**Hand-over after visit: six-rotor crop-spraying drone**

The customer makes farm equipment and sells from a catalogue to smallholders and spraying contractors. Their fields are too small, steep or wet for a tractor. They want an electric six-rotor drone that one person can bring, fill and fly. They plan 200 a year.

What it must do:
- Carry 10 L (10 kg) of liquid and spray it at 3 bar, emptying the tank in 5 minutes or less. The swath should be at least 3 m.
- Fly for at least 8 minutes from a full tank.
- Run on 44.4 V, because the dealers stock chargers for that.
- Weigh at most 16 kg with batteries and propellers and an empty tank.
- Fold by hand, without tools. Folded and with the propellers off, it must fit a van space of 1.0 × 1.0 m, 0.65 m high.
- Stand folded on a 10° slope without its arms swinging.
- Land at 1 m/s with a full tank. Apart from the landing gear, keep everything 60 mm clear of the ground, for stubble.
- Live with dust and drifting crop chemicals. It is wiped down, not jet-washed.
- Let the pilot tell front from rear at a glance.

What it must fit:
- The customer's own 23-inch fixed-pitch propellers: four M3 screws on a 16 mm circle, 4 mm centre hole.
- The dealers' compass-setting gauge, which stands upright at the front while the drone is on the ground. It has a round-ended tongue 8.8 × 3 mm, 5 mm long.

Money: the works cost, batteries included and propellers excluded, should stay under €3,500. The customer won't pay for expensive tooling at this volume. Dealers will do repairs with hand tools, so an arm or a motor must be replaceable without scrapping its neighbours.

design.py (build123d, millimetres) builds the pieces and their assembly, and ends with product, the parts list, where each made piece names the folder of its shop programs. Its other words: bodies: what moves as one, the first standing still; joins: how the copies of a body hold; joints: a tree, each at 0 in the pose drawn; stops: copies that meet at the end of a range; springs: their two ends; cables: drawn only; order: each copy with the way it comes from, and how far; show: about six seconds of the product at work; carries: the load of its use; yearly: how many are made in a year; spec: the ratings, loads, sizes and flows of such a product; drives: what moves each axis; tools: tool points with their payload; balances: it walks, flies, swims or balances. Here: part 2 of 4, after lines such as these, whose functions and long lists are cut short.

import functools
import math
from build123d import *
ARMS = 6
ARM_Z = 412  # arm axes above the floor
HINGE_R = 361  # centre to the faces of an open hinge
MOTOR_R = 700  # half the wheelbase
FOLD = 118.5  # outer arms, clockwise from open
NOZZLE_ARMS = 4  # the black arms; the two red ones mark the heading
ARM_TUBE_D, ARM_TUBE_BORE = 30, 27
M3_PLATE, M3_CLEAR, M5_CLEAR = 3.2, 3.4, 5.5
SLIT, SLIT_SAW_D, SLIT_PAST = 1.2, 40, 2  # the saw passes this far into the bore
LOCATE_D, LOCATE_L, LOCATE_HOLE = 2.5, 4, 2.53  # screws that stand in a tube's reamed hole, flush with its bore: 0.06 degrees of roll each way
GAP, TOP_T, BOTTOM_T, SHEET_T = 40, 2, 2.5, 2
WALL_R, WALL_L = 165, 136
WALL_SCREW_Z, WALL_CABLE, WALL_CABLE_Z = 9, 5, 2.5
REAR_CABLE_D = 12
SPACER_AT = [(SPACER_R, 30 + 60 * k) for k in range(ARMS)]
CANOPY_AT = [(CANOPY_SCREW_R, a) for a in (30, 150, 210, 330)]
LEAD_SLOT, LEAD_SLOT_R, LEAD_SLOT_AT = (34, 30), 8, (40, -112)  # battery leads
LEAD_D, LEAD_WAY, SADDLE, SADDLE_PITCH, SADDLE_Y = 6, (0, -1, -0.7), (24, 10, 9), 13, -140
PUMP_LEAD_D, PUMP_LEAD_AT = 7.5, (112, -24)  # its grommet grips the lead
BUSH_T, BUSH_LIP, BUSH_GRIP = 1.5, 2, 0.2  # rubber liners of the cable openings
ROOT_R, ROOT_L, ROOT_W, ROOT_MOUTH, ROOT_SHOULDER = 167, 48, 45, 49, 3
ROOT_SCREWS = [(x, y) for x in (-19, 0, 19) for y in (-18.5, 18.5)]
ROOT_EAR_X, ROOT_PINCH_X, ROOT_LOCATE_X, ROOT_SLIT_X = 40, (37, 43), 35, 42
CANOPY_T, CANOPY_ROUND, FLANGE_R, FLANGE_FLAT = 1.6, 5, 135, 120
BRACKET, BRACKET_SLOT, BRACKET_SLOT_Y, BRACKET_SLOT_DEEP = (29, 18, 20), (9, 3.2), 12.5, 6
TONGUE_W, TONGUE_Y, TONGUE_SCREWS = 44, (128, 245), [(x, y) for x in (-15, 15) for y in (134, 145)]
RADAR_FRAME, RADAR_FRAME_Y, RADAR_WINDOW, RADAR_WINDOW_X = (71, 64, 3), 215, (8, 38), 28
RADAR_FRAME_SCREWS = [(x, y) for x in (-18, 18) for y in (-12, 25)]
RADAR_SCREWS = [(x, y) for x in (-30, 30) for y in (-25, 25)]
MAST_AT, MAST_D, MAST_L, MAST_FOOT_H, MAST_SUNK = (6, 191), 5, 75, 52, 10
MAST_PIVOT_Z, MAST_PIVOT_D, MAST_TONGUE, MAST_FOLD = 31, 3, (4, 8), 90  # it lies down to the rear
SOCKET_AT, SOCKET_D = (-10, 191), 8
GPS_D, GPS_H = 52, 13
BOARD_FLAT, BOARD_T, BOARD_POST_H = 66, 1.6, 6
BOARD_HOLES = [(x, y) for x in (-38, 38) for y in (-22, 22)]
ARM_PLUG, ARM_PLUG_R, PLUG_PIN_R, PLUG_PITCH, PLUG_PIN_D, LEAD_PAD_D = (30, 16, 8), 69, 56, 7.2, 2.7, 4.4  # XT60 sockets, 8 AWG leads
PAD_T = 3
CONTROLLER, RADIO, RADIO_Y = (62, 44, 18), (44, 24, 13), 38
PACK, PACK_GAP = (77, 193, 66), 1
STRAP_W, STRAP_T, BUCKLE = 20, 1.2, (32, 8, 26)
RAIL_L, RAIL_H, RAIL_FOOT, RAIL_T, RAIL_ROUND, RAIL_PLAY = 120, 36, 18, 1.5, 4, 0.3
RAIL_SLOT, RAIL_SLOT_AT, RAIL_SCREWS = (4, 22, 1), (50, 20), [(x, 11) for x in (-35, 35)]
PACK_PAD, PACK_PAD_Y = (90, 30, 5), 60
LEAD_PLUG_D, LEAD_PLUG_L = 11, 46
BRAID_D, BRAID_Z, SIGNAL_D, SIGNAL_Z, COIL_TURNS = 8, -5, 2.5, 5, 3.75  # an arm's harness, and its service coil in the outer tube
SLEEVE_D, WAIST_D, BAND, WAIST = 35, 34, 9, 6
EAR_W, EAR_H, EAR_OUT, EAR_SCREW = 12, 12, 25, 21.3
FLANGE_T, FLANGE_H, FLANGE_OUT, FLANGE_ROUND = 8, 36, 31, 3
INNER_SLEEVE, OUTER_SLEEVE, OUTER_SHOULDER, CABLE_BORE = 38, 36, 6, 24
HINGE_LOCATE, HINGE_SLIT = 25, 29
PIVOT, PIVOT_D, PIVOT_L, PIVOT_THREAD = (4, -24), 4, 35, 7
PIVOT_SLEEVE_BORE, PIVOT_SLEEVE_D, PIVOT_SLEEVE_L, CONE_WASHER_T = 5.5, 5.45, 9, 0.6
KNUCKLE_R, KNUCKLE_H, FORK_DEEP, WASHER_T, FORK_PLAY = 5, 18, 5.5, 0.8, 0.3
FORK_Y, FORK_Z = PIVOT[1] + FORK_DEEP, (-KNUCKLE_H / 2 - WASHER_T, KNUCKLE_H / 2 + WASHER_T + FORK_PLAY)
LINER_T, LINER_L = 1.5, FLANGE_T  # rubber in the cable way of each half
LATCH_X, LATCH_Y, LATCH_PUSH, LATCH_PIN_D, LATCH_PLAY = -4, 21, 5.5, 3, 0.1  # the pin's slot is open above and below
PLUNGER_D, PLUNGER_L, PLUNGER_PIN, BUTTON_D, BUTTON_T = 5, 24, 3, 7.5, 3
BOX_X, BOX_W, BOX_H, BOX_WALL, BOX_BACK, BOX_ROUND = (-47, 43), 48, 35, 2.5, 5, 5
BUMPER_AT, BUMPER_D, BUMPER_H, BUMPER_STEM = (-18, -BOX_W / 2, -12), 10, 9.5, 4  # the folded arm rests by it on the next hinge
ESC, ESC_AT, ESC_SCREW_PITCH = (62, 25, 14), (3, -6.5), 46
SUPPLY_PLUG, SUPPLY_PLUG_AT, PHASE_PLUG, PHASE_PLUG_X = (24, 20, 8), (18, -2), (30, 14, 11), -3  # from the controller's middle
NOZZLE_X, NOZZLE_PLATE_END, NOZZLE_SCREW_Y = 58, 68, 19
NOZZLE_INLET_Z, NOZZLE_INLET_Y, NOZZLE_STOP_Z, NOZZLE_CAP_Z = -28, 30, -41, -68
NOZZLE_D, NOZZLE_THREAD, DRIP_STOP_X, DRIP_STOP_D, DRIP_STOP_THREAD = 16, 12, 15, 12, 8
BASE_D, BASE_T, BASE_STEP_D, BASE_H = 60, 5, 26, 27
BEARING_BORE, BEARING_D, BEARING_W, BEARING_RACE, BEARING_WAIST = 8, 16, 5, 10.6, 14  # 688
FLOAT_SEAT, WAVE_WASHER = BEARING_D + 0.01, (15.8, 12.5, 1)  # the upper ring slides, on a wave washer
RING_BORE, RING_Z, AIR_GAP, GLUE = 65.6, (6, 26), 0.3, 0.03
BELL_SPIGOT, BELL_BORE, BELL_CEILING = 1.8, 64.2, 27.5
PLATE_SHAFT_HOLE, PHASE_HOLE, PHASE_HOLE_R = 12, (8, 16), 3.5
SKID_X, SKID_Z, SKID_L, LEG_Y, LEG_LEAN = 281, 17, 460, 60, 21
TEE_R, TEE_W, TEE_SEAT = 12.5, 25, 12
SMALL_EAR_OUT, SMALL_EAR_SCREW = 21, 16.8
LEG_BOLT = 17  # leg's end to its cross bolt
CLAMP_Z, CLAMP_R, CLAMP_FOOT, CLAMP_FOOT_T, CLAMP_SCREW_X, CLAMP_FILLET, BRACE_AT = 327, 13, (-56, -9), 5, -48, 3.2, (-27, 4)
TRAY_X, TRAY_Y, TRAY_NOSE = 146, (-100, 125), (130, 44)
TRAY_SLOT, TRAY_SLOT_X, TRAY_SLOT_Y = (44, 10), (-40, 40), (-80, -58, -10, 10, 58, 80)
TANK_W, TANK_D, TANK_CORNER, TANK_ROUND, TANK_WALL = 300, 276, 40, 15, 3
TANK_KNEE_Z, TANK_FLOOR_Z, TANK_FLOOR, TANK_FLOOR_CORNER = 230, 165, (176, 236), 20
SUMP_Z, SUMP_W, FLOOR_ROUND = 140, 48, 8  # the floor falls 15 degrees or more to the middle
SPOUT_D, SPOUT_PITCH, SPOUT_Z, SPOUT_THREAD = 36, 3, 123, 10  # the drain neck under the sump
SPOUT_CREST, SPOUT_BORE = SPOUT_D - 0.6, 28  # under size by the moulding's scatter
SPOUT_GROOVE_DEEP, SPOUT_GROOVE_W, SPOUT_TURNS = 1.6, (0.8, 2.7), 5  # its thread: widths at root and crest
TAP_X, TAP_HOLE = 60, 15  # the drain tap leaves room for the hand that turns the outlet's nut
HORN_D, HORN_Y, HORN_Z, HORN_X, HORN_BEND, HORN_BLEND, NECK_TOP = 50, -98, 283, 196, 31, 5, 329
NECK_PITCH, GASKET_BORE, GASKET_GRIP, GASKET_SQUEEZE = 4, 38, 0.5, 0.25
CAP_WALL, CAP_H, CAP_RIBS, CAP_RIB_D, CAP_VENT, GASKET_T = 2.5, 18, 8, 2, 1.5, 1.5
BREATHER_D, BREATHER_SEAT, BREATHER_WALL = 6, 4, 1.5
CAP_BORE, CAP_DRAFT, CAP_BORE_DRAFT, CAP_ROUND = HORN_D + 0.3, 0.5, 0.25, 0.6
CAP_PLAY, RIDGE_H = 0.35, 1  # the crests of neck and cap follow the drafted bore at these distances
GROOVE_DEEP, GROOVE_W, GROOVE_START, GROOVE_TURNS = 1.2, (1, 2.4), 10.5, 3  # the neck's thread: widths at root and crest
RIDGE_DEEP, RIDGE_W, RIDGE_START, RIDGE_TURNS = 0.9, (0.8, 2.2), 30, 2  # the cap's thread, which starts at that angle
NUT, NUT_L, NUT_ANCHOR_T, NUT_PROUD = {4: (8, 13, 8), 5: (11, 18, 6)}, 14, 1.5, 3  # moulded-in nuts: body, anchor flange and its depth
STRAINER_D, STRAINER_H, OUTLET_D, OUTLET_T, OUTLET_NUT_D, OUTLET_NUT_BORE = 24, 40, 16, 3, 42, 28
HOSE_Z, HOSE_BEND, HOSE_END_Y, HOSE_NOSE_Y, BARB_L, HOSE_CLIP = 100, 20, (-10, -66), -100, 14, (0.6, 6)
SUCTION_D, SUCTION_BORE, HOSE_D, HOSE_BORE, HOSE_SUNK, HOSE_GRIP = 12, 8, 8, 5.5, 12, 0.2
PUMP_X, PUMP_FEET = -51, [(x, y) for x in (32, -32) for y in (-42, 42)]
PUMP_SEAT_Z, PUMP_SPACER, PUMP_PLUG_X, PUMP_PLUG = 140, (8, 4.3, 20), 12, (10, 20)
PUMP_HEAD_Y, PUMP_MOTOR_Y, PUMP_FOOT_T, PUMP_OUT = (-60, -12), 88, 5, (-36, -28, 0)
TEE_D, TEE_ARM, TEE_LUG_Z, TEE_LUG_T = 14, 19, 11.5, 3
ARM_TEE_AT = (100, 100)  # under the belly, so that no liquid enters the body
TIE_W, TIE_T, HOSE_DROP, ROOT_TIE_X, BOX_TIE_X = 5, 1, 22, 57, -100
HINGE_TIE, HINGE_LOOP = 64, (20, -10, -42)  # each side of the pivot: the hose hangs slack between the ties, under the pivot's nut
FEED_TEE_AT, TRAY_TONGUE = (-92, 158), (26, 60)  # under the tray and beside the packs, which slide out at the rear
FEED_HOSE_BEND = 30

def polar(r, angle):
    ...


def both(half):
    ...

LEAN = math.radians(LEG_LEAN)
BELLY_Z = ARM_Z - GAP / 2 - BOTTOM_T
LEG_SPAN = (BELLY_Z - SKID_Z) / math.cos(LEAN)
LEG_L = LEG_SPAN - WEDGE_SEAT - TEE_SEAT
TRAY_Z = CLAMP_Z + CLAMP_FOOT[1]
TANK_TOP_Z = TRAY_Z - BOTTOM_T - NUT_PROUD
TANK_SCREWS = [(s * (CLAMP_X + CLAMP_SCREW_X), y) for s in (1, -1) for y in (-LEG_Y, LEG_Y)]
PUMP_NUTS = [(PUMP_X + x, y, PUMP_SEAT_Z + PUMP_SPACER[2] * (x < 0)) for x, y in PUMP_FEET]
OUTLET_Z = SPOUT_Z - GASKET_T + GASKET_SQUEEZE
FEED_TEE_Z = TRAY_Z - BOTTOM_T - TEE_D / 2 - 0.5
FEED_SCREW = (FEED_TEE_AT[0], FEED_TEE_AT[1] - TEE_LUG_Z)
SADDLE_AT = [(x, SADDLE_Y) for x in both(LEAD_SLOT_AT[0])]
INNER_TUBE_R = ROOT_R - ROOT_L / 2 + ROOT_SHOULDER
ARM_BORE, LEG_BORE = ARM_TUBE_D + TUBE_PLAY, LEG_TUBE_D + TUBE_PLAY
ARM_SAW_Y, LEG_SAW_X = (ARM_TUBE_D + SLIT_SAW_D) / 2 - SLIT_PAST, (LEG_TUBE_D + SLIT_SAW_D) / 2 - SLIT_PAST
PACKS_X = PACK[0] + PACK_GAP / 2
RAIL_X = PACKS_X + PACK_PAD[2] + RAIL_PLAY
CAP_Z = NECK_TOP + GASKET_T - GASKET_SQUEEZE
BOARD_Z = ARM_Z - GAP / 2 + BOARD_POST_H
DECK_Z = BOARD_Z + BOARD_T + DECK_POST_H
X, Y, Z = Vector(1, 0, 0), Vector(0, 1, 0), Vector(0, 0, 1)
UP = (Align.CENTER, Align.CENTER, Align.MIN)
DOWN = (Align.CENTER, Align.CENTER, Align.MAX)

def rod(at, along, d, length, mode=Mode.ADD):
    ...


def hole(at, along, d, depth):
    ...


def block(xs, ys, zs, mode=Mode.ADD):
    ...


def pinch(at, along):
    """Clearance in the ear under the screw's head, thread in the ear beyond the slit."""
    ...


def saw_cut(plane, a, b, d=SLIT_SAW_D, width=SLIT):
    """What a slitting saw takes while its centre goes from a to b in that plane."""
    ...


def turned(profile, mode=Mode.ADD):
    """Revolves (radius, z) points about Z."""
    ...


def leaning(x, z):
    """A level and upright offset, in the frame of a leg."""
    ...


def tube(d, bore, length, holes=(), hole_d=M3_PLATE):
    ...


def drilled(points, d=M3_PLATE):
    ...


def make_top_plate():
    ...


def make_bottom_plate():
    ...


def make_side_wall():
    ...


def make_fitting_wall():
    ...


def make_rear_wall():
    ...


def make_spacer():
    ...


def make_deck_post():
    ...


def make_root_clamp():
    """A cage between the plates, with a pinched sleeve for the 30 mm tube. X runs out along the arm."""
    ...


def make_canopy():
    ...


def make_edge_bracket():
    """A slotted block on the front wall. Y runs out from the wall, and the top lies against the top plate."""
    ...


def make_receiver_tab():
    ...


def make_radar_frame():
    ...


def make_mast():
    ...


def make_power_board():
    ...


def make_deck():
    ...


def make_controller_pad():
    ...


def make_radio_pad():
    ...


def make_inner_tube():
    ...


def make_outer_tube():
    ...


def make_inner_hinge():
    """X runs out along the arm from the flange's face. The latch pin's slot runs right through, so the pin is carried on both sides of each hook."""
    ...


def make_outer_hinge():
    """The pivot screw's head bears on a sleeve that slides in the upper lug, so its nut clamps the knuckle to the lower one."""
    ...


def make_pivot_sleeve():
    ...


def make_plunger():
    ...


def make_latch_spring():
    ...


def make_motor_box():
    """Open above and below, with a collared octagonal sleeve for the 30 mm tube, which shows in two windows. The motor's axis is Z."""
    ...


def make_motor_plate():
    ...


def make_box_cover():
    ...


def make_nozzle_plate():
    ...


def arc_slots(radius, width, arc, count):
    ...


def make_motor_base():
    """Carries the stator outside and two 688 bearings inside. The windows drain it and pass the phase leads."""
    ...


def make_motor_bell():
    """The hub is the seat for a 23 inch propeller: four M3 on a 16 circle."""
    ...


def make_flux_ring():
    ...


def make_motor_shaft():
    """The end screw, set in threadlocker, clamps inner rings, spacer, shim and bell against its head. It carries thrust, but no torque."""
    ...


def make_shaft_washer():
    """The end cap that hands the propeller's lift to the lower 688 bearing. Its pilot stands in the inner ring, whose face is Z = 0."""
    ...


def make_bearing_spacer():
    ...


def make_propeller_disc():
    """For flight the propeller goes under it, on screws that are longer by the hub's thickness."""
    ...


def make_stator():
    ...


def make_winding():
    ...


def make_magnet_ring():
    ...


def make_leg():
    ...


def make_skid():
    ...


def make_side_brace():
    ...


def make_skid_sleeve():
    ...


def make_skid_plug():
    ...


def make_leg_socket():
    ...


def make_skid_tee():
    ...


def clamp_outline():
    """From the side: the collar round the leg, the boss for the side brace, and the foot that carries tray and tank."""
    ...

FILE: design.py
def make_leg_clamp():
    with BuildPart() as part:
        extrude(clamp_outline(), amount=CLAMP_R, both=True)
        with BuildSketch() as plan:
            Circle(CLAMP_R)
            Rectangle(SMALL_EAR_OUT, EAR_H, align=(Align.MIN, Align.CENTER))
            Rectangle(-2 * CLAMP_FOOT[0], 2 * CLAMP_R, align=(Align.MAX, Align.CENTER))
            fillet(plan.vertices().filter_by(lambda v: 1 < v.X < CLAMP_R and v.Y), CLAMP_FILLET)
        extrude(amount=4 * CLAMP_R, both=True, mode=Mode.INTERSECT)
        hole((0, 0, -2 * CLAMP_R), Z, LEG_BORE, 4 * CLAMP_R)
        x, z = leaning(*BRACE_AT)
        hole((x, -CLAMP_R, z), Y, LEG_BORE, 2 * CLAMP_R)
        saw_cut(Plane.XZ, (LEG_SAW_X, -SLIT_SAW_D), (LEG_SAW_X, SLIT_SAW_D))
        pinch((SMALL_EAR_SCREW, EAR_H / 2, 0), -Y)
        hole((x, 0, z + CLAMP_R), -Z, 3, CLAMP_R)
        (u, w), (du, dw) = leaning(CLAMP_SCREW_X, CLAMP_FOOT[1]), leaning(0, 1)
        hole((u, 0, w), (du, 0, dw), M5_CLEAR, CLAMP_FOOT_T + 1)
    return part.part


RAILS = [Pos(0, -PACK[1] / 2 - PACK_PAD[2]) * Rot(0, 0, 180), Pos(RAIL_X, 0) * Rot(0, 0, -90), Pos(-RAIL_X, 0) * Rot(0, 0, 90)]


def make_battery_tray():
    with BuildPart() as part:
        with BuildSketch() as tray:
            with Locations((0, sum(TRAY_Y) / 2)):
                RectangleRounded(2 * TRAY_X, TRAY_Y[1] - TRAY_Y[0], 20)
            with Locations((FEED_TEE_AT[0], TRAY_Y[1] + 10)):
                RectangleRounded(*TRAY_TONGUE, 5)
            with Locations((0, TRAY_Y[0])):
                RectangleRounded(*TRAY_NOSE, 5)
            fillet(tray.vertices().filter_by(lambda v: math.isclose(v.Y, TRAY_Y[1]) and abs(v.X - FEED_TEE_AT[0]) < TRAY_TONGUE[0]), 5)
            fillet(tray.vertices().filter_by(lambda v: math.isclose(v.Y, TRAY_Y[0]) and math.isclose(abs(v.X), TRAY_NOSE[0] / 2)), 5)
            drilled(TANK_SCREWS, M5_CLEAR)
            drilled([FEED_SCREW])
            with Locations(*RAILS):
                drilled(RAIL_SCREWS)
            with Locations(*[(x, y) for x in TRAY_SLOT_X for y in TRAY_SLOT_Y]):
                SlotOverall(*TRAY_SLOT, mode=Mode.SUBTRACT)
        extrude(amount=BOTTOM_T)
    return part.part


def make_pack_rail():
    """The packs' front stop and side guides. The packs lie on its -Y side, and the strap is looped through a slot."""
    with BuildPart() as part:
        with BuildSketch(Plane.YZ) as angle:
            Polygon((0, 0), (RAIL_FOOT, 0), (RAIL_FOOT, RAIL_T), (RAIL_T, RAIL_T), (RAIL_T, RAIL_H), (0, RAIL_H), align=None)
            for corner, radius in ((0, 2 * RAIL_T), (RAIL_T, RAIL_T)):
                fillet(angle.vertices().sort_by_distance((corner, corner))[0], radius)
        extrude(amount=RAIL_L / 2, both=True)
        fillet(part.edges().filter_by(Axis.Y).group_by(Axis.Z)[-1], RAIL_ROUND)
        with BuildSketch(Plane.XZ):
            with Locations(*[(x, RAIL_SLOT_AT[1]) for x in both(RAIL_SLOT_AT[0])]):
                RectangleRounded(*RAIL_SLOT)
        extrude(amount=-RAIL_T, mode=Mode.SUBTRACT)
        for p in RAIL_SCREWS:
            hole((*p, 0), Z, M3_CLEAR, RAIL_T)
    return part.part


def make_pack_pad():
    """Stuck on each rail and under the belly, it keeps the packs down, and off metal and screw heads."""
    with BuildPart() as part:
        with BuildSketch():
            RectangleRounded(*PACK_PAD[:2], 3)
        extrude(amount=PACK_PAD[2])
    return part.part


# ---------------------------------------------------------------- tank
@functools.cache
def tank_form(inset):
    """The tank with its two horns, sump and drain neck, with every face moved inward by inset."""
    falls = [math.atan2(TANK_FLOOR_Z - SUMP_Z, (w - SUMP_W) / 2) for w in TANK_FLOOR]
    sides = [math.atan2(TANK_KNEE_Z - TANK_FLOOR_Z, (top - w) / 2) for top, w in zip((TANK_W, TANK_D), TANK_FLOOR)]
    (in_x, up), (in_y, _) = [(inset * math.sin((a + b) / 2) / math.cos((a - b) / 2), inset * math.cos((a + b) / 2) / math.cos((a - b) / 2)) for a, b in zip(falls, sides)]
    with BuildPart() as part:
        with BuildSketch(Plane.XY.offset(SUMP_Z + inset)):
            RectangleRounded(SUMP_W - inset / 3, SUMP_W - inset / 3, TANK_FLOOR_CORNER)
        with BuildSketch(Plane.XY.offset(TANK_FLOOR_Z + up)):
            RectangleRounded(TANK_FLOOR[0] - 2 * in_x, TANK_FLOOR[1] - 2 * in_y, TANK_FLOOR_CORNER - in_y)
        for z in (TANK_KNEE_Z + inset / 3, TANK_TOP_Z - inset):
            with BuildSketch(Plane.XY.offset(z)):
                RectangleRounded(TANK_W - 2 * inset, TANK_D - 2 * inset, TANK_CORNER - inset)
        loft(ruled=True)
        for ring, radius in ((-1, TANK_ROUND), (2, TANK_ROUND), (1, FLOOR_ROUND)):
            fillet(part.edges().filter_by(lambda e: e.bounding_box().size.Z < 0.01).group_by(Axis.Z)[ring], radius - inset)
        rod((0, 0, SPOUT_Z), Z, SPOUT_CREST - 2 * inset, TANK_FLOOR_Z - SPOUT_Z)
        for way in (1, -1):
            start = (way * (TANK_W / 2 - TANK_CORNER), HORN_Y, HORN_Z)
            with BuildLine() as horn:
                FilletPolyline(start, (way * HORN_X, HORN_Y, HORN_Z), (way * HORN_X, HORN_Y, NECK_TOP), radius=HORN_BEND)
            with BuildSketch(Plane(start, z_dir=X)):
                Circle(HORN_D / 2 - inset)
            sweep(path=horn.line)
        roots = part.edges().filter_by(lambda e: all(abs(math.hypot(p.Y - HORN_Y, p.Z - HORN_Z) - HORN_D / 2 + inset) < 0.01 and abs(p.X) < TANK_W / 2 + 0.01 for p in (e @ 0, e @ 0.5, e @ 1)))
        fillet(roots, HORN_BLEND + inset)
    return part.part


def thread_turn(d, pitch, deep, widths, flank):
    """One turn of a neck's trapezoid, from a depth under its crest outward, starting on +X at Z = 0."""
    r = d / 2 - deep
    with BuildPart() as part:
        with BuildLine() as path:
            Helix(pitch, pitch, r)
        with BuildSketch(Plane.XZ):
            Polygon((r + 0.06, -widths[0] / 2), (r + flank, -widths[1] / 2), (r + 1.5 * flank, -widths[1] / 2), (r + 1.5 * flank, widths[1] / 2), (r + flank, widths[1] / 2), (r, widths[0] / 2), align=None)
        sweep(path=path.line, is_frenet=True)
    return part.part


def cap_bore(inset=0):
    """The line of the cap's drafted bore from top to rim, moved inward by inset."""
    return [(CAP_BORE / 2 - inset, 0), (CAP_BORE / 2 + CAP_BORE_DRAFT - inset, CAP_WALL - CAP_H)]


@functools.cache
def tank_outside():
    with BuildPart() as taper:
        turned([*cap_bore(CAP_PLAY), *reversed(cap_bore())])
    groove = thread_turn(HORN_D, NECK_PITCH, GROOVE_DEEP, GROOVE_W, GROOVE_DEEP + 0.1)
    spout_groove = thread_turn(SPOUT_CREST, SPOUT_PITCH, SPOUT_GROOVE_DEEP, SPOUT_GROOVE_W, SPOUT_GROOVE_DEEP + 0.1)
    with BuildPart() as part:
        add(tank_form(0))
        for x in both(HORN_X):
            add(Pos(x, HORN_Y, CAP_Z) * taper.part, mode=Mode.SUBTRACT)
            for k in range(GROOVE_TURNS):
                add(Pos(x, HORN_Y, NECK_TOP - GROOVE_START + k * NECK_PITCH) * groove, mode=Mode.SUBTRACT)
        for k in range(SPOUT_TURNS):
            add(Pos(0, 0, SPOUT_Z + (k - 0.5) * SPOUT_PITCH) * spout_groove, mode=Mode.SUBTRACT)
    return part.part


def spout_lining():
    """What the melt builds up behind the drain neck's groove, drilled to the bore."""
    bore, inside, crest = SPOUT_BORE / 2, SPOUT_CREST / 2 - TANK_WALL, SPOUT_CREST / 2
    with BuildPart() as part:
        turned([(bore, SPOUT_Z), (crest, SPOUT_Z), (crest, SUMP_Z), (inside, SUMP_Z), (bore, SUMP_Z - inside + bore)])
    return part.part


TANK_NUTS = [(5, Pos(*p, TANK_TOP_Z + NUT_PROUD)) for p in TANK_SCREWS] + [(4, Pos(p) * Rot(180, 0, 0)) for p in PUMP_NUTS]


@functools.cache
def nut_form(d, skin=0):
    """The outside of a moulded-in nut, whose face is Z = 0; with a skin, the boss that the melt builds over it."""
    body, anchor, deep = NUT[d]
    with BuildPart() as part:
        for across, top, bottom in ((body, 0, NUT_L), (anchor, deep, deep + NUT_ANCHOR_T)):
            with BuildPart() as step:
                rod((0, 0, skin - top), -Z, across + 2 * skin, bottom - top + 2 * skin)
                if skin:
                    fillet(step.edges().filter_by(GeomType.CIRCLE), skin)
    return part.part


def make_tank():
    """Its eight blind nuts stand in the mould, so only the drain tap's hole is drilled through the wall."""
    with BuildPart() as part:
        add(tank_outside())
        with BuildPart(mode=Mode.SUBTRACT):
            add(tank_form(TANK_WALL))
            for d, place in TANK_NUTS:
                add(place * nut_form(d, TANK_WALL), mode=Mode.SUBTRACT)
            add(spout_lining(), mode=Mode.SUBTRACT)
        for d, place in TANK_NUTS:
            add(place * nut_form(d), mode=Mode.SUBTRACT)
        with Locations(TAP):
            Cylinder(TAP_HOLE / 2, 3 * TANK_WALL, mode=Mode.SUBTRACT)
    return part.part


def make_cap():
    """Z = 0 is the inside of its top. The pinhole leads to the breather's socket."""
    r, skirt, draft = HORN_D / 2, CAP_H - CAP_WALL, CAP_DRAFT
    ridge = Rot(0, 0, RIDGE_START) * thread_turn(HORN_D, NECK_PITCH, RIDGE_DEEP, RIDGE_W, GROOVE_DEEP + 0.1)
    start = NECK_TOP - GROOVE_START - CAP_Z + NECK_PITCH * RIDGE_START / 360 + 0.2
    with BuildPart() as part:
        turned([(CAP_VENT / 2, 0), *cap_bore(), (r + CAP_WALL + draft, -skirt), (r + CAP_WALL, CAP_WALL - 1.5), (r + CAP_WALL - 1.5, CAP_WALL), (CAP_VENT / 2, CAP_WALL)])
        with Locations((0, 0, -skirt)):
            with PolarLocations(r + CAP_WALL, CAP_RIBS):
                Cone(CAP_RIB_D / 2 + draft, CAP_RIB_D / 2, skirt, align=UP)
        inner, outer = BREATHER_D / 2, BREATHER_D / 2 + BREATHER_WALL
        turned([(inner, 0), (inner + 0.1, -BREATHER_SEAT), (outer - 0.1, -BREATHER_SEAT), (outer, 0)])
        fillet(part.edges().filter_by(GeomType.CIRCLE).filter_by(lambda e: abs(e.center().Z) < 0.01 and inner + 1 < e.radius < r + 1), CAP_ROUND)
        with BuildPart():
            for k in range(RIDGE_TURNS):
                add(Pos(0, 0, start + k * NECK_PITCH) * ridge)
            turned([(0, 0), *cap_bore(RIDGE_H), (0, -skirt)], mode=Mode.SUBTRACT)
    return part.part


def make_cap_gasket():
    return tube(CAP_BORE + GASKET_GRIP, GASKET_BORE, GASKET_T)


# ---------------------------------------------------------------- bought parts, by their outsides
def hex_socket(z, across, depth):
    with BuildSketch(Plane.XY.offset(z)) as socket:
        RegularPolygon(across / 2, 6, major_radius=False)
    extrude(socket.sketch, amount=-depth, mode=Mode.SUBTRACT)


@functools.cache
def button_screw(d, length):
    """ISO 7380"""
    r, head, high = d / 2, 0.95 * d, 0.55 * d
    with BuildPart() as part:
        turned([(0, -length), (r - 0.35, -length), (r, 0.35 - length), (r, 0), (head, 0), (head, 0.15 * high), (0.8 * head, 0.65 * high), (0.48 * head, high), (0, high)])
        hex_socket(high, {2.5: 1.5, 3: 2, 4: 2.5}[d], 0.6 * high)
    return part.part


@functools.cache
def cap_screw(d, length):
    """ISO 4762"""
    r, head = d / 2, {3: 2.75, 4: 3.5, 5: 4.25}[d]
    with BuildPart() as part:
        turned([(0, -length), (r - 0.35, -length), (r, 0.35 - length), (r, 0), (head, 0), (head, 0.9 * d), (head - 0.1 * d, d), (0, d)])
        hex_socket(d, {3: 2.5, 4: 3, 5: 4}[d], 0.55 * d)
    return part.part


def make_lock_nut():
    """ISO 10511 M3"""
    with BuildPart() as part:
        with BuildSketch():
            RegularPolygon(2.75, 6, major_radius=False)
        extrude(amount=2.4)
        Cylinder(2.6, 4, align=UP)
        Cylinder(1.5, 4, align=UP, mode=Mode.SUBTRACT)
    return part.part


def thin_nut(d, across):
    with BuildPart() as part:
        with BuildSketch():
            RegularPolygon(across / 2, 6, major_radius=False)
            Circle(d / 2, mode=Mode.SUBTRACT)
        extrude(amount=4)
    return part.part


def make_pivot_screw():
    with BuildPart() as part:
        Cylinder(3.5, 3, align=UP)
        Cylinder(PIVOT_D / 2 - 0.015, PIVOT_L, align=DOWN)
        Cylinder(1.5, PIVOT_L + PIVOT_THREAD, align=DOWN)
        hex_socket(3, 2.5, 2)
    return part.part


def make_latch_pin():
    with BuildPart() as part:
        Cylinder(LATCH_PIN_D / 2, FLANGE_H, align=UP)
        chamfer(part.edges().filter_by(GeomType.CIRCLE), 0.3)
    return part.part


def moulded_nut(d):
    with BuildPart() as part:
        add(nut_form(d))
        hole((0, 0, 0), -Z, d, NUT_L - 2)
    return part.part


def make_bumper():
    """Z = 0 is the wall's outside; the bead on its stem spreads behind the wall."""
    r, stem = BUMPER_D / 2, BUMPER_STEM / 2 + 0.1
    with BuildPart() as part:
        turned([(0, BUMPER_H), (r - 1, BUMPER_H), (r, BUMPER_H - 1), (r, 0), (stem, 0), (stem, -BOX_WALL), (stem + 0.5, -BOX_WALL), (stem - 0.5, -BOX_WALL - 2), (0, -BOX_WALL - 2)])
    return part.part


def make_breather():
    """Hangs from Z = 0 in the cap's socket."""
    r = BREATHER_D / 2 + BUSH_GRIP
    with BuildPart() as part:
        turned([(CAP_VENT / 2, 0), (r, 0), (r, -BREATHER_SEAT), (1, -2 * BREATHER_SEAT), (0.3, -2 * BREATHER_SEAT)])
    return part.part


def make_saddle():
    """Hangs from Z = 0, and squeezes two battery leads against the plate."""
    with BuildPart() as part:
        Box(*SADDLE, align=DOWN)
        with BuildSketch(Plane.XZ):
            with GridLocations(SADDLE_PITCH, 0, 2, 1):
                SlotOverall(2 * (LEAD_D - 0.2), LEAD_D, rotation=90)
        extrude(amount=SADDLE[1], both=True, mode=Mode.SUBTRACT)
        hole((0, 0, 0), -Z, 3, SADDLE[2])
    return part.part


def case(size, radius, edge=1):
    with BuildPart() as part:
        with BuildSketch():
            RectangleRounded(size[0], size[1], radius)
        extrude(amount=size[2])
        chamfer(part.edges().group_by(Axis.Z)[-1], edge)
    return part.part


def make_speed_controller():
    with BuildPart() as part:
        add(case(ESC, 2, 0.5))
        with Locations((0, 0, ESC[2])):
            with GridLocations(0, 4, 1, 5):
                Box(ESC[0], 2, 6, mode=Mode.SUBTRACT)
        for x in both(ESC_SCREW_PITCH / 2):
            hole((x, 0, 0), Z, 3, 6)
    return part.part


def make_supply_plug():
    """Socket and plug on the controller, for the arm's two power leads and its signal pair; the bevelled side keys them."""
    with BuildPart() as part:
        with Locations((*SUPPLY_PLUG_AT, ESC[2])):
            Box(*SUPPLY_PLUG, align=UP)
        chamfer(part.edges().filter_by(Axis.X).group_by(Axis.Y)[0], 2.5)
    return part.part


def make_phase_plug():
    """Socket and plug beside the controller, for the motor's three leads; the bevelled edge keys them."""
    with BuildPart() as part:
        with Locations((PHASE_PLUG_X, (ESC[1] + PHASE_PLUG[1]) / 2, 0)):
            Box(*PHASE_PLUG, align=UP)
        chamfer(part.edges().filter_by(Axis.X).group_by(Axis.Y)[-1].sort_by(Axis.Z)[-1], 3)
    return part.part


def make_flight_controller():
    with BuildPart() as part:
        add(case(CONTROLLER, 4))
        with Locations((0, 0, CONTROLLER[2] / 2)):
            with GridLocations(CONTROLLER[0], 8, 2, 4):
                Box(2, 6, 8, mode=Mode.SUBTRACT)
    return part.part


def make_radio():
    with BuildPart() as part:
        add(case(RADIO, 2))
        for x in both(RADIO[0] / 2 - 5):
            rod((x, 0, RADIO[2]), Z, 3, 45)
    return part.part


def make_arm_plug():
    """An XT60 plug in its socket; the bevelled side keys it."""
    with BuildPart() as part:
        Box(*ARM_PLUG, align=UP)
        chamfer(part.edges().filter_by(Axis.X).group_by(Axis.Y)[0], 2.5)
    return part.part


def make_lead_plug():
    """Hangs from Z = 0."""
    # A pair of 7 mm bullet plugs that pull apart, drawn mated as one
    r = LEAD_PLUG_D / 2
    with BuildPart() as part:
        turned([(0, 0), (3.6, 0), (r, -10), (r, -24), (r - 0.6, -24), (r - 0.6, -25), (r, -25), (r, 4 - LEAD_PLUG_L), (4, -LEAD_PLUG_L), (0, -LEAD_PLUG_L)])
    return part.part


def make_pack():
    with BuildPart() as part:
        Box(*PACK, align=UP)
        fillet(part.edges().filter_by(Axis.Y), 4)
    return part.part


def make_strap():
    """Each end is looped through a side rail. The buckle, in the open behind the packs, draws them against the front rail."""
    rear, eye = PACK[1] / 2, (RAIL_SLOT_AT[0] + RAIL_SLOT[0] / 2, RAIL_L / 2 + 2)
    with BuildPart() as part:
        block(both(PACKS_X + STRAP_T), (eye[0], rear + STRAP_T), both(STRAP_W / 2))
        block(both(PACKS_X), (0, rear), both(STRAP_W / 2), Mode.SUBTRACT)
        for side in (1, -1):
            block((side * PACKS_X, side * (RAIL_X + RAIL_T + STRAP_T)), (eye[0] - STRAP_T, eye[1] + STRAP_T), both(STRAP_W / 2))
            block((side * (PACKS_X + STRAP_T), side * (RAIL_X + RAIL_T)), eye, both(STRAP_W / 2), Mode.SUBTRACT)
        block(both(BUCKLE[0] / 2), (rear + STRAP_T, rear + STRAP_T + BUCKLE[1]), both(BUCKLE[2] / 2))
        fillet(part.edges().filter_by(Axis.Z).group_by(Axis.Y)[-1], 4)
    return part.part


def make_gps():
    """Z = 0 is the top of the mast."""
    r = GPS_D / 2
    with BuildPart() as part:
        turned([(0, 0), (MAST_D / 2 + 0.02, 0), (MAST_D / 2 + 0.02, -MAST_SUNK), (5, -MAST_SUNK), (5, 0), (r - 3, 2), (r, 5), (r, GPS_H - 2), (r - 1.5, GPS_H), (r - 3, GPS_H), (r - 3, GPS_H - 0.5), (r - 4, GPS_H - 0.5), (r - 4, GPS_H), (0, GPS_H + 1)])
        rod((0, 4 - r, 7), -Y, 7, 12)
        for y in (1, 3.5, 6):
            rod((0, -r - y, 7), -Y, 8.5, 1.3)
    return part.part


def make_mast_foot():
    """A fork that is open to the rear. Its thumb screw is the pivot, and clamps the holder upright."""
    thick, wide = MAST_TONGUE
    with BuildPart() as part:
        turned([(0, 0), (7, 0), (7, 12), (6, 16), (6, MAST_PIVOT_Z + 5), (0, MAST_PIVOT_Z + 5)])
        hole((0, 0, 0), Z, 3, 8)
        block(both(thick / 2), (-wide / 2, wide), (MAST_PIVOT_Z - wide / 2, MAST_FOOT_H), Mode.SUBTRACT)
        rod((-5, 0, MAST_PIVOT_Z), X, MAST_PIVOT_D, 12)
        rod((5, 0, MAST_PIVOT_Z), X, 9, 5)
    return part.part


def make_mast_holder():
    thick, wide = MAST_TONGUE
    with BuildPart() as part:
        rod((-thick / 2, 0, MAST_PIVOT_Z), X, wide, thick)
        block(both(thick / 2), both(wide / 2), (MAST_PIVOT_Z, MAST_FOOT_H - MAST_SUNK))
        rod((0, 0, MAST_FOOT_H), -Z, 10, MAST_SUNK + 2)
        hole((-thick / 2, 0, MAST_PIVOT_Z), X, MAST_PIVOT_D + 0.06, thick)
        hole((0, 0, MAST_FOOT_H), -Z, MAST_D + 0.04, MAST_SUNK)
    return part.part


def make_gps_socket():
    with BuildPart() as part:
        turned([(0, -SHEET_T - 5), (SOCKET_D / 2, -SHEET_T - 5), (SOCKET_D / 2, 0), (7, 0), (7, 10), (5.5, 10), (5.5, 20), (3, 27), (0, 27)])
    return part.part


def make_radar():
    with BuildPart() as part:
        block(both(23), (-15, 31), (-18, -2))
        for x, y in RADAR_SCREWS:
            block((x - math.copysign(9, x), x + math.copysign(4, x)), (y - 4, y + 4), (-6, -2))
            rod((x, y, 0), -Z, 8, 6)
            hole((x, y, 0), -Z, 3, 6)
        for x in both(22.5):
            block((x - 1.5, x + 1.5), (-25, 0), (-6, -2))
    return part.part


def make_status_lamp():
    """Z runs out from the wall."""
    with BuildPart() as part:
        add(case((15, 20, 24), 4, 2.5))
        hole((0, 4, 0), Z, 3, 8)
    return part.part


def make_nozzle_body():
    """Z = 0 is the underside of its plate. The liquid comes in by the elbow and passes the drip stop to the tip."""
    with BuildPart() as part:
        block(both(7), both(NOZZLE_SCREW_Y + 4), (-6, 0))
        rod((0, 0, 0), -Z, NOZZLE_D, NOZZLE_THREAD - NOZZLE_CAP_Z)
        rod((0, 0, NOZZLE_INLET_Z), Y, 17, 21)
        rod((0, 0, NOZZLE_INLET_Z), Y, 12, NOZZLE_INLET_Y + 7)
        rod((0, NOZZLE_INLET_Y, NOZZLE_INLET_Z), -X, 11, 14)
        rod((0, 0, NOZZLE_STOP_Z), X, 17, DRIP_STOP_X)
        rod((DRIP_STOP_X, 0, NOZZLE_STOP_Z), X, DRIP_STOP_D, DRIP_STOP_THREAD)
        hole((-14, NOZZLE_INLET_Y, NOZZLE_INLET_Z), X, HOSE_D, 7)
        hole((-14, NOZZLE_INLET_Y, NOZZLE_INLET_Z), X, 5, 16)
        hole((0, NOZZLE_INLET_Y + 2, NOZZLE_INLET_Z), -Y, 4.5, NOZZLE_INLET_Y + 2)
        hole((0, 0, NOZZLE_INLET_Z + 3), -Z, 5, -NOZZLE_CAP_Z)
        for y in both(NOZZLE_SCREW_Y):
            hole((0, y, 0), -Z, 3, 6)
    return part.part


def make_nozzle_cap():
    with BuildPart() as part:
        turned([(NOZZLE_D / 2, 0), (14, 0), (14, -14), (7, -16), (5, -22), (0.7, -22), (0.7, -NOZZLE_THREAD), (NOZZLE_D / 2, -NOZZLE_THREAD)])
        for way in (-1, 1):
            block(both(1.2), (way * 13, way * 19), (-14, -2))
        extrude(arc_slots(11, 1.8, 60, 4), amount=6, dir=-Z, mode=Mode.SUBTRACT)
    return part.part


def make_drip_stop():
    with BuildPart() as part:
        turned([(0, 0), (7.5, 0), (7.5, 11.5), (6, 13), (0, 13)])
        hole((0, 0, 0), Z, DRIP_STOP_D, DRIP_STOP_THREAD + 2)
    return part.part


def make_hose_tee():
    """Push-in tee for 8 mm hose: the run along X, the branch toward -Z, and a lug opposite."""
    with BuildPart() as part:
        rod((-TEE_ARM, 0, 0), X, TEE_D, 2 * TEE_ARM)
        rod((0, 0, 0), -Z, TEE_D, TEE_ARM)
        block(both(9), both(TEE_D / 2 + 0.5), both(TEE_D / 2 + 0.5))
        hole((-TEE_ARM, 0, 0), X, HOSE_D, 2 * TEE_ARM)
        hole((0, 0, 0), -Z, HOSE_D - HOSE_GRIP, TEE_ARM)
        block(both(5), (-TEE_D / 2 - 0.5, TEE_LUG_T - TEE_D / 2 - 0.5), (0, TEE_LUG_Z + 3))
        hole((0, 0, TEE_LUG_Z), -Y, M3_PLATE, TEE_D)
    return part.part


def make_hose_tie():
    """One loop round an arm's tube along X, and one below it round the hose."""
    with BuildPart() as part:
        with BuildSketch(Plane.YZ):
            Circle(ARM_TUBE_D / 2 + TIE_T)
            with Locations((0, -HOSE_DROP)):
                Circle(HOSE_D / 2 + TIE_T)
                Rectangle(HOSE_D - 2, HOSE_D, align=(Align.CENTER, Align.MIN))
                Circle(HOSE_D / 2, mode=Mode.SUBTRACT)
            Circle(ARM_TUBE_D / 2, mode=Mode.SUBTRACT)
        extrude(amount=TIE_W / 2, both=True)
    return part.part


def bush(size, radius, deep=BOTTOM_T, leads=()):
    """Lines a cable opening of that size, or closes it round the leads (x, way, d). Its flange stands on Z = 0, and its neck grips the opening below."""
    # A grommet has a second lip behind the wall
    with BuildPart() as part:
        for by, amount in ((BUSH_LIP, BUSH_T), (BUSH_GRIP, -deep)):
            extrude(opening(size, radius, by), amount=amount)
        if not leads:
            extrude(opening(size, radius, -BUSH_T), amount=deep, both=True, mode=Mode.SUBTRACT)
        for x, way, d in leads:
            with Locations(Plane((x, 0, -deep / 2), z_dir=way)):
                Cylinder(d / 2, max(size), mode=Mode.SUBTRACT)
    return part.part

def make_box_grommet():
    """Plugs the motor box's cable way, and keeps the fold's pull off the supply plug. Z = 0 is the inside of the wall."""
    with BuildPart() as part:
        with BuildSketch():
            Circle(ARM_TUBE_BORE / 2 + BUSH_GRIP)
            drilled([(0, BRAID_Z)], BRAID_D)
            drilled([(0, SIGNAL_Z)], SIGNAL_D)
        extrude(amount=-BOX_BACK)
    return part.part


def opening(size, radius, by):
    with BuildSketch() as outline:
        if min(size) > 2 * radius:
            RectangleRounded(size[0] + 2 * by, size[1] + 2 * by, radius + by)
        else:
            Circle(radius + by)
    return outline.sketch


def barb(tip, along):
    """The ridge at the tip of a spigot for the suction hose."""
    with Locations(Plane(tip, z_dir=along)):
        Cone(SUCTION_BORE / 2, SUCTION_BORE / 2 + 0.8, 5, align=UP)


def make_outlet():
    """A strainer that stands in the sump, a flange on Z = 0, and a barb for 12 mm hose. It comes out to be rinsed, once the drain tap has emptied the tank."""
    # The 100 mesh screen over the cage's windows is left out
    drop, reach = HOSE_Z - OUTLET_Z, BARB_L - HOSE_END_Y[0]
    with BuildPart() as part:
        rod((0, 0, 0), -Z, OUTLET_D, 7 - drop)
        rod((0, 0, 0), -Z, SPOUT_D - 0.4, OUTLET_T)
        rod((0, 0, 0), Z, STRAINER_D, STRAINER_H)
        rod((0, 0, drop), -Y, SUCTION_BORE + 0.4, reach)
        barb((0, -reach, drop), Y)
        hole((0, 0, 0), Z, STRAINER_D - 4, STRAINER_H - 2)
        hole((0, 0, 0), -Z, 11, 4 - drop)
        hole((0, 0, drop), -Y, 6.5, reach)
        with Locations(*[(0, 0, z) for z in range(2, STRAINER_H - 10, 12)]):
            with PolarLocations(STRAINER_D / 2, 6):
                Box(8, 8, 10, align=UP, mode=Mode.SUBTRACT)
    return part.part


def make_outlet_nut():
    """Z = 0 is the top of the outlet's flange."""
    high = OUTLET_T + SPOUT_Z - OUTLET_Z + SPOUT_THREAD
    with BuildPart() as part:
        with BuildSketch(Plane.XY.offset(-2 * OUTLET_T)):
            Circle(OUTLET_NUT_D / 2)
            with PolarLocations(OUTLET_NUT_D / 2, 12):
                Circle(1)
            Circle(OUTLET_NUT_BORE / 2, mode=Mode.SUBTRACT)
        extrude(amount=OUTLET_T + high)
        hole((0, 0, -OUTLET_T), Z, SPOUT_D, high)
    return part.part


def make_drain_tap():
    """Z runs out from the tank's floor. Drawn shut, with its lever crosswise; the bead on its spigot stands behind the grommet."""
    r = TAP_HOLE / 2 - BUSH_T + 0.1
    with BuildPart() as part:
        turned([(4, 6), (4, -5), (r, -5), (r + 0.5, -TANK_WALL), (r, -TANK_WALL), (r, BUSH_T), (9, BUSH_T), (9, 24), (5, 24), (5, 38), (0, 38), (0, 6)])
        rod((0, 0, 14), Y, 6, 13)
        block((-3, 24), (11, 14), (11, 17))
        hole((0, 0, 38), -Z, 7, 16)
    return part.part


def make_suction_hose():
    x, nose = -2 * HOSE_BEND, HOSE_NOSE_Y + HOSE_BEND
    with BuildPart() as part:
        with BuildLine() as path:
            Line((0, HOSE_END_Y[0], HOSE_Z), (0, nose, HOSE_Z))
            ThreePointArc((0, nose, HOSE_Z), (-HOSE_BEND, HOSE_NOSE_Y, HOSE_Z), (x, nose, HOSE_Z))
            Line((x, nose, HOSE_Z), (x, HOSE_END_Y[1], HOSE_Z))
        with BuildSketch(Plane(path.line @ 0, z_dir=Y)):
            Circle(SUCTION_D / 2)
            Circle(SUCTION_BORE / 2, mode=Mode.SUBTRACT)
        sweep(path=path.line)
    return part.part


def make_feed_hose():
    """From the pump's outlet, up behind the tank, into the feed tee's branch."""
    outlet, branch, clear = Vector(PUMP_X, 0, HOSE_Z) + PUMP_OUT, Vector(*FEED_TEE_AT, FEED_TEE_Z) + Y * TEE_ARM, FEED_HOSE_BEND + 2
    aside, behind = outlet - X * clear, branch + Y * clear
    with BuildPart() as part:
        with BuildLine() as path:
            FilletPolyline(outlet + X * HOSE_SUNK, aside, (aside.X, PUMP_MOTOR_Y, HOSE_Z), (behind.X, behind.Y, TANK_KNEE_Z), behind, branch - Y * HOSE_SUNK, radius=FEED_HOSE_BEND)
        with BuildSketch(Plane(outlet + X * HOSE_SUNK, z_dir=X)):
            Circle(HOSE_D / 2)
            Circle(HOSE_BORE / 2, mode=Mode.SUBTRACT)
        sweep(path=path.line)
    return part.part


def make_pump():
    """Y is the motor's axis. Head with inlet barb and push-in outlet, motor can with its driver and plug, and four feet."""
    top, inlet, tip = PUMP_SEAT_Z - HOSE_Z, -2 * HOSE_BEND - PUMP_X, HOSE_END_Y[1] - BARB_L
    with BuildPart() as part:
        block(both(26), PUMP_HEAD_Y, both(25))
        fillet(part.edges().filter_by(Axis.Y), 8)
        rod((0, PUMP_HEAD_Y[1], 0), Y, 44, PUMP_MOTOR_Y - PUMP_HEAD_Y[1])
        for y in {y for _, y in PUMP_FEET}:
            block(both(39), (y - 7, y + 7), (top - PUMP_FOOT_T, top))
            block(both(12), (y - 7, y + 7), (15, top))
        for x, y in PUMP_FEET:
            hole((x, y, top), -Z, 4.5, PUMP_FOOT_T)
        rod((inlet, PUMP_HEAD_Y[0], 0), -Y, SUCTION_BORE + 0.4, PUMP_HEAD_Y[0] - tip)
        barb((inlet, tip, 0), Y)
        rod(PUMP_OUT, X, TEE_D, 12)
        rod((PUMP_PLUG_X, PUMP_MOTOR_Y, 0), Y, *PUMP_PLUG)
        hole((inlet, tip, 0), Y, 6.5, PUMP_OUT[1] - tip)
        hole(PUMP_OUT, X, HOSE_D - HOSE_GRIP, 54)
        hole((0, 0, 0), Y, 30, 70)
        hole((0, -20, 0), Y, 16, 20)
        hole((0, 70, 0), Y, 5, PUMP_MOTOR_Y - 70)
    return part.part


def make_pump_rotor():
    """Armature, shaft and the eccentric that works the diaphragm."""
    with BuildPart() as part:
        rod((0, 4, 0), Y, 29, 62)
        rod((0, -18, 0), Y, 4.94, PUMP_MOTOR_Y + 17)
        rod((1.5, -16, 0), Y, 12, 8)
    return part.part


# ---------------------------------------------------------------- where everything stands
def facing(at, way=Z):
    return Location(Plane(at, z_dir=way))


def each(frames, *places):
    return [frame * place for frame in frames for place in places]


def level(points, z, way=Z):
    return [facing((x, y, z), way) for x, y in points]


ALONG_X = Rot(0, 90, 0)
BODY = Pos(0, 0, ARM_Z)
ROOF_Z = ARM_Z + GAP / 2 + TOP_T
ARM = [Rot(0, 0, 360 / ARMS * k) * BODY for k in range(ARMS)]
ROOT = each(ARM, Pos(ROOT_R, 0, 0))
INNER = each(ARM, Pos(HINGE_R, 0, 0))
OUTER = each(INNER, Pos(PIVOT) * Rot(0, 0, -FOLD) * Pos(-Vector(PIVOT)))
BOX = each(OUTER, Pos(MOTOR_R - HINGE_R, 0, 0))
MOTOR = each(BOX, Pos(0, 0, BOX_H / 2 + SHEET_T))
COVER = each(BOX, Pos(0, 0, -BOX_H / 2 - SHEET_T))
NOZZLE = each(COVER[:NOZZLE_ARMS], Pos(NOZZLE_X, 0, 0))
WALL = {a: Rot(0, 0, a) * BODY * Location(Plane((WALL_R - SHEET_T / 2, 0, 0), x_dir=Y, z_dir=X)) for a in range(30, 360, 60)}
SKID = [Rot(0, 0, turn) * Pos(SKID_X, 0, SKID_Z) for turn in (0, 180)]
LEG = each(SKID, *[Pos(0, y, 0) * Rot(0, -LEG_LEAN, 0) for y in both(LEG_Y)])
CLAMP = each(LEG, Pos(0, 0, (CLAMP_Z - SKID_Z) / math.cos(LEAN)))
SOCKET = each(LEG, Pos(0, 0, LEG_SPAN))
BRACE_X, BRACE_Z = leaning(*BRACE_AT)
CAP = [Pos(x, HORN_Y, CAP_Z) for x in both(HORN_X)]
PUMP = Pos(PUMP_X, 0, HOSE_Z)
TEES = [Location(Plane((side * ARM_TEE_AT[0], ARM_TEE_AT[1], BELLY_Z - TEE_D / 2 - 0.5), x_dir=side * Y, z_dir=-side * X)) for side in (1, -1)]
TIES = [[frame[k] * Pos(x, 0, 0) for frame, x in ((ROOT, ROOT_TIE_X), (INNER, PIVOT[0] - HINGE_TIE), (OUTER, PIVOT[0] + HINGE_TIE), (BOX, BOX_TIE_X))] for k in range(NOZZLE_ARMS)]
OUTLET = Pos(0, 0, OUTLET_Z)
TAP_FALL = 2 * (TANK_FLOOR_Z - SUMP_Z) / (TANK_FLOOR[0] - SUMP_W)
TAP = Location(Plane((TAP_X, 0, SUMP_Z + (TAP_X - SUMP_W / 2) * TAP_FALL), x_dir=Y, z_dir=(TAP_FALL, 0, -1)))
RAIL = each([Pos(0, 0, TRAY_Z)], *RAILS)
DRIVER = each(COVER, Pos(*ESC_AT, SHEET_T))
FEED_TEE = Location(Plane((*FEED_TEE_AT, FEED_TEE_Z), x_dir=-X, z_dir=-Y))
RADAR = Pos(0, RADAR_FRAME_Y, ARM_Z + GAP / 2 - SHEET_T - RADAR_FRAME[2])
MAST = Pos(*MAST_AT, ARM_Z + GAP / 2)
GPS = MAST * Pos(0, 0, MAST_FOOT_H - MAST_SUNK + MAST_L)
GPS_SOCKET = Pos(*SOCKET_AT, ARM_Z + GAP / 2)
AVIONICS = Pos(0, 0, DECK_Z + SHEET_T + PAD_T)
PLUG_Z = 368
LEAD_PLUGS = [facing((-84, -174, PLUG_Z), (-0.2, 0.1, 1)), facing((-61, -185, PLUG_Z)), facing((80, -170, PLUG_Z), (-0.06, 0.15, 1)), facing((112, -178, PLUG_Z))]
BLACK, RED = slice(0, NOZZLE_ARMS), slice(NOZZLE_ARMS, ARMS)

if __name__ == "__main__":
    root_clamp, inner_hinge, outer_hinge, inner_tube, outer_tube = make_root_clamp(), make_inner_hinge(), make_outer_hinge(), make_inner_tube(), make_outer_tube()
    side_wall, fitting_wall, spacer, deck_post, lock_nut = make_side_wall(), make_fitting_wall(), make_spacer(), make_deck_post(), make_lock_nut()
    plunger, latch_pin, latch_spring, pivot_screw = make_plunger(), make_latch_pin(), make_latch_spring(), make_pivot_screw()
    motor_box, motor_plate, box_cover, nozzle_plate, speed_controller = make_motor_box(), make_motor_plate(), make_box_cover(), make_nozzle_plate(), make_speed_controller()
    motor_base, stator, winding, magnet_ring, flux_ring = make_motor_base(), make_stator(), make_winding(), make_magnet_ring(), make_flux_ring()
    motor_bell, motor_shaft, bearing_spacer, propeller_disc = make_motor_bell(), make_motor_shaft(), make_bearing_spacer(), make_propeller_disc()
    nozzle_body, nozzle_cap, drip_stop, hose_tee, hose_tie = make_nozzle_body(), make_nozzle_cap(), make_drip_stop(), make_hose_tee(), make_hose_tie()
    shaft_washer, wave_washer, supply_plug, phase_plug, phase_bush = make_shaft_washer(), tube(*WAVE_WASHER), make_supply_plug(), make_phase_plug(), bush(PHASE_HOLE, PHASE_HOLE_R, SHEET_T)
    pack_rail, pack_pad, pump_spacer, hose_clip = make_pack_rail(), make_pack_pad(), tube(*PUMP_SPACER), tube(SUCTION_D + 2 * HOSE_CLIP[0], SUCTION_D - BUSH_GRIP, HOSE_CLIP[1])
    lead_bush = bush(LEAD_SLOT, LEAD_SLOT_R, leads=[(x, LEAD_WAY, LEAD_D) for x in both(SADDLE_PITCH / 2)])
    box_bush, arm_bush = make_box_grommet(), bush((ARM_TUBE_BORE,) * 2, ARM_TUBE_BORE / 2, ROOT_SHOULDER, [(BRAID_Z, Z, BRAID_D), (SIGNAL_Z, Z, SIGNAL_D)])
    leg, leg_socket, leg_clamp, skid_tee, side_brace = make_leg(), make_leg_socket(), make_leg_clamp(), make_skid_tee(), make_side_brace()
    skid, skid_sleeve, skid_plug, cap, cap_gasket = make_skid(), make_skid_sleeve(), make_skid_plug(), make_cap(), make_cap_gasket()
    pack, strap, arm_plug, lead_plug, tank_nut, pump_nut = make_pack(), make_strap(), make_arm_plug(), make_lead_plug(), moulded_nut(5), moulded_nut(4)
    outer_ring, inner_ring = tube(BEARING_D, BEARING_RACE + 0.1, BEARING_W), tube(BEARING_RACE, BEARING_BORE, BEARING_W)
    pivot_sleeve, liner, bumper, breather, saddle = make_pivot_sleeve(), tube(CABLE_BORE - GLUE, CABLE_BORE - 2 * LINER_T, LINER_L), make_bumper(), make_breather(), make_saddle()
    m4_washer, cone_washer, shim, board_post = tube(9, 4.3, WASHER_T), tube(7, M3_PLATE, CONE_WASHER_T), tube(BEARING_RACE - 0.2, BEARING_BORE + 0.1, BELL_CEILING - BASE_H), tube(7, M3_PLATE, BOARD_POST_H)
    spacer_points = [polar(*p) for p in SPACER_AT + CANOPY_AT]
    leg_bolts = each(LEG, *[Pos(0, 0, TEE_SEAT + z) for z in (LEG_BOLT, LEG_L - LEG_BOLT)])

    assembly = Compound(children=[
        Pos(0, 0, BELLY_Z) * make_bottom_plate(),  # Bottom plate
        Pos(0, 0, ROOF_Z - TOP_T) * make_top_plate(),  # Top plate
        *[WALL[a] * side_wall for a in (30, 210, 330)],  # Side wall
        *[WALL[a] * fitting_wall for a in (270, 150)],  # Fitting wall
        WALL[90] * make_rear_wall(),  # Rear wall
        *[p * spacer for p in level(spacer_points, BELLY_Z + BOTTOM_T)],  # Spacer
        *[p * button_screw(3, 8) for p in level(spacer_points, BELLY_Z, -Z)],  # Lower spacer screw
        *[p * button_screw(3, 8) for p in level(spacer_points[:ARMS], ROOF_Z)],  # Upper spacer screw
        *[p * root_clamp for p in ROOT[BLACK]],  # Root clamp
        *[p * root_clamp for p in ROOT[RED]],  # Red root clamp
        *[p * button_screw(3, 8) for p in each(ROOT, *level(ROOT_SCREWS, ROOF_Z - ARM_Z))],  # Top plate screw
        *[p * button_screw(3, 8) for p in each(ROOT, *level(ROOT_SCREWS, BELLY_Z - ARM_Z, -Z))],  # Bottom plate screw
        *[p * cap_screw(3, 12) for p in each(ROOT, *[Pos(x, EAR_SCREW, EAR_H / 2) for x in ROOT_PINCH_X])],  # Root pinch screw
        *[p * button_screw(LOCATE_D, LOCATE_L) for p in each(ROOT, Pos(ROOT_LOCATE_X, 0, SLEEVE_D / 2))],  # Root locating screw
        *[p * arm_bush for p in each(ROOT, Pos(-ROOT_L / 2, 0, 0) * Rot(0, -90, 0))],  # Arm grommet
        *[Pos(x, LEAD_SLOT_AT[1], BELLY_Z + BOTTOM_T) * lead_bush for x in both(LEAD_SLOT_AT[0])],  # Battery lead grommet
        Pos(*PUMP_LEAD_AT, BELLY_Z + BOTTOM_T) * bush((PUMP_LEAD_D,) * 2, PUMP_LEAD_D / 2),  # Pump lead grommet
        WALL[90] * Pos(0, 0, SHEET_T) * bush((REAR_CABLE_D,) * 2, REAR_CABLE_D / 2),  # Rear grommet
        *[p * saddle for p in level(SADDLE_AT, BELLY_Z)],  # Lead clamp
        *[p * button_screw(3, 10) for p in level(SADDLE_AT, BELLY_Z + BOTTOM_T)],  # Lead clamp screw
        Pos(0, 0, ROOF_Z) * make_canopy(),  # Canopy
        *[p * button_screw(3, 10) for p in level(spacer_points[ARMS:], ROOF_Z + CANOPY_T)],  # Canopy screw
        Rot(0, 0, 180) * Pos(0, WALL_R + SHEET_T / 2, ROOF_Z - TOP_T) * make_edge_bracket(),  # Edge bracket
        WALL[270] * Pos(0, WALL_SCREW_Z, SHEET_T + BRACKET[1]) * button_screw(3, 25),  # Bracket screw
        WALL[270] * facing((0, WALL_SCREW_Z, 0), -Z) * lock_nut,  # Bracket nut
        WALL[150] * Pos(0, WALL_SCREW_Z - 4, SHEET_T) * make_status_lamp(),  # Status lamp
        WALL[150] * facing((0, WALL_SCREW_Z, 0), -Z) * button_screw(3, 8),  # Lamp screw

        Pos(0, 0, ROOF_Z - TOP_T - SHEET_T) * make_receiver_tab(),  # Receiver tab
        *[p * button_screw(3, 10) for p in level(TONGUE_SCREWS, ROOF_Z)],  # Tab screw
        *[p * lock_nut for p in level(TONGUE_SCREWS, ROOF_Z - TOP_T - SHEET_T, -Z)],  # Tab nut
        RADAR * make_radar_frame(),  # Radar frame
        *[RADAR * p * button_screw(3, 5) for p in level(RADAR_FRAME_SCREWS, RADAR_FRAME[2] + SHEET_T)],  # Radar frame screw
        RADAR * make_radar(),  # Height radar
        *[RADAR * p * cap_screw(3, 8) for p in level(RADAR_SCREWS, RADAR_FRAME[2])],  # Radar screw
        MAST * make_mast_foot(),  # Mast foot
        MAST * make_mast_holder(),  # Mast holder
        MAST * facing((0, 0, -SHEET_T), -Z) * button_screw(3, 8),  # Mast screw
        GPS * Pos(0, 0, -MAST_L) * make_mast(),  # Mast
        GPS * make_gps(),  # Satellite receiver
        GPS_SOCKET * make_gps_socket(),  # Receiver socket
        GPS_SOCKET * Pos(0, 0, -SHEET_T - 4) * thin_nut(SOCKET_D, 13),  # Socket nut

        *[p * board_post for p in level(BOARD_HOLES, BOARD_Z - BOARD_POST_H)],  # Board post
        Pos(0, 0, BOARD_Z) * make_power_board(),  # Power board
        *[p * arm_plug for p in each(ARM, Pos(ARM_PLUG_R, 0, BOARD_Z + BOARD_T - ARM_Z))],  # Arm plug
        *[p * deck_post for p in level(BOARD_HOLES, BOARD_Z + BOARD_T)],  # Deck post
        *[p * button_screw(3, 16) for p in level(BOARD_HOLES, BELLY_Z, -Z)],  # Board screw
        Pos(0, 0, DECK_Z) * make_deck(),  # Deck
        *[p * button_screw(3, 8) for p in level(BOARD_HOLES, DECK_Z + SHEET_T)],  # Deck screw
        AVIONICS * Pos(0, 0, -PAD_T) * make_controller_pad(),  # Controller pad
        AVIONICS * make_flight_controller(),  # Flight controller
        AVIONICS * Pos(0, RADIO_Y, -PAD_T) * make_radio_pad(),  # Radio pad
        AVIONICS * Pos(0, RADIO_Y, 0) * make_radio(),  # Radio receiver
        *[Pos(x, 0, TRAY_Z) * pack for x in both((PACK[0] + PACK_GAP) / 2)],  # Battery
        Pos(0, 0, TRAY_Z + RAIL_SLOT_AT[1]) * strap,  # Battery strap
        *[p * pack_rail for p in RAIL],  # Pack rail
        *[p * button_screw(3, 10) for p in each(RAIL, *level(RAIL_SCREWS, -BOTTOM_T, -Z))],  # Rail screw
        *[p * lock_nut for p in each(RAIL, *level(RAIL_SCREWS, RAIL_T))],  # Rail nut
        *[p * pack_pad for p in level([(0, y) for y in both(PACK_PAD_Y)], BELLY_Z - PACK_PAD[2]) + each(RAIL, Pos(0, 0, RAIL_SLOT_AT[1]) * Rot(90, 0, 0))],  # Pack pad
        *[p * lead_plug for p in LEAD_PLUGS[0::2]],  # Red battery plug
        *[p * lead_plug for p in LEAD_PLUGS[1::2]],  # Black battery plug

        *[p * inner_tube for p in each(ARM, Pos(INNER_TUBE_R, 0, 0) * ALONG_X)],  # Inner tube
        *[p * inner_hinge for p in INNER[BLACK]],  # Inner hinge
        *[p * inner_hinge for p in INNER[RED]],  # Red inner hinge
        *[p * cap_screw(3, 12) for p in each(INNER, facing((BAND / 2 - FLANGE_T - INNER_SLEEVE, -EAR_SCREW, -EAR_H / 2), -Z))],  # Inner pinch screw
        *[p * button_screw(LOCATE_D, LOCATE_L) for p in each(INNER, Pos(-HINGE_LOCATE, 0, SLEEVE_D / 2))],  # Inner locating screw
        *[p * plunger for p in each(INNER, Pos(LATCH_X, LATCH_Y - PLUNGER_PIN, 0) * Rot(-90, 0, 0))],  # Plunger
        *[p * latch_pin for p in each(INNER, Pos(LATCH_X, LATCH_Y, -FLANGE_H / 2))],  # Latch pin
        *[p * latch_spring for p in each(INNER, facing((LATCH_X, FLANGE_OUT, 0), Y))],  # Latch spring
        *[p * m4_washer for p in each(INNER, Pos(*PIVOT, KNUCKLE_H / 2))],  # Pivot washer
        *[p * m4_washer for p in each(INNER, Pos(*PIVOT, FORK_Z[0]))],  # Friction washer
        *[p * pivot_sleeve for p in each(OUTER, Pos(*PIVOT, KNUCKLE_H / 2 + WASHER_T))],  # Pivot sleeve
        *[p * pivot_screw for p in each(OUTER, Pos(*PIVOT, KNUCKLE_H / 2 + WASHER_T + PIVOT_SLEEVE_L))],  # Pivot screw
        *[p * cone_washer for p in each(OUTER, facing((*PIVOT, -FLANGE_H / 2), -Z))],  # Pivot spring washer
        *[p * lock_nut for p in each(OUTER, facing((*PIVOT, -FLANGE_H / 2 - CONE_WASHER_T), -Z))],  # Pivot nut
        *[p * liner for p in each(INNER, facing((0, 0, 0), -X)) + each(OUTER, ALONG_X)],  # Hinge grommet
        *[p * outer_hinge for p in OUTER[BLACK]],  # Outer hinge
        *[p * outer_hinge for p in OUTER[RED]],  # Red outer hinge
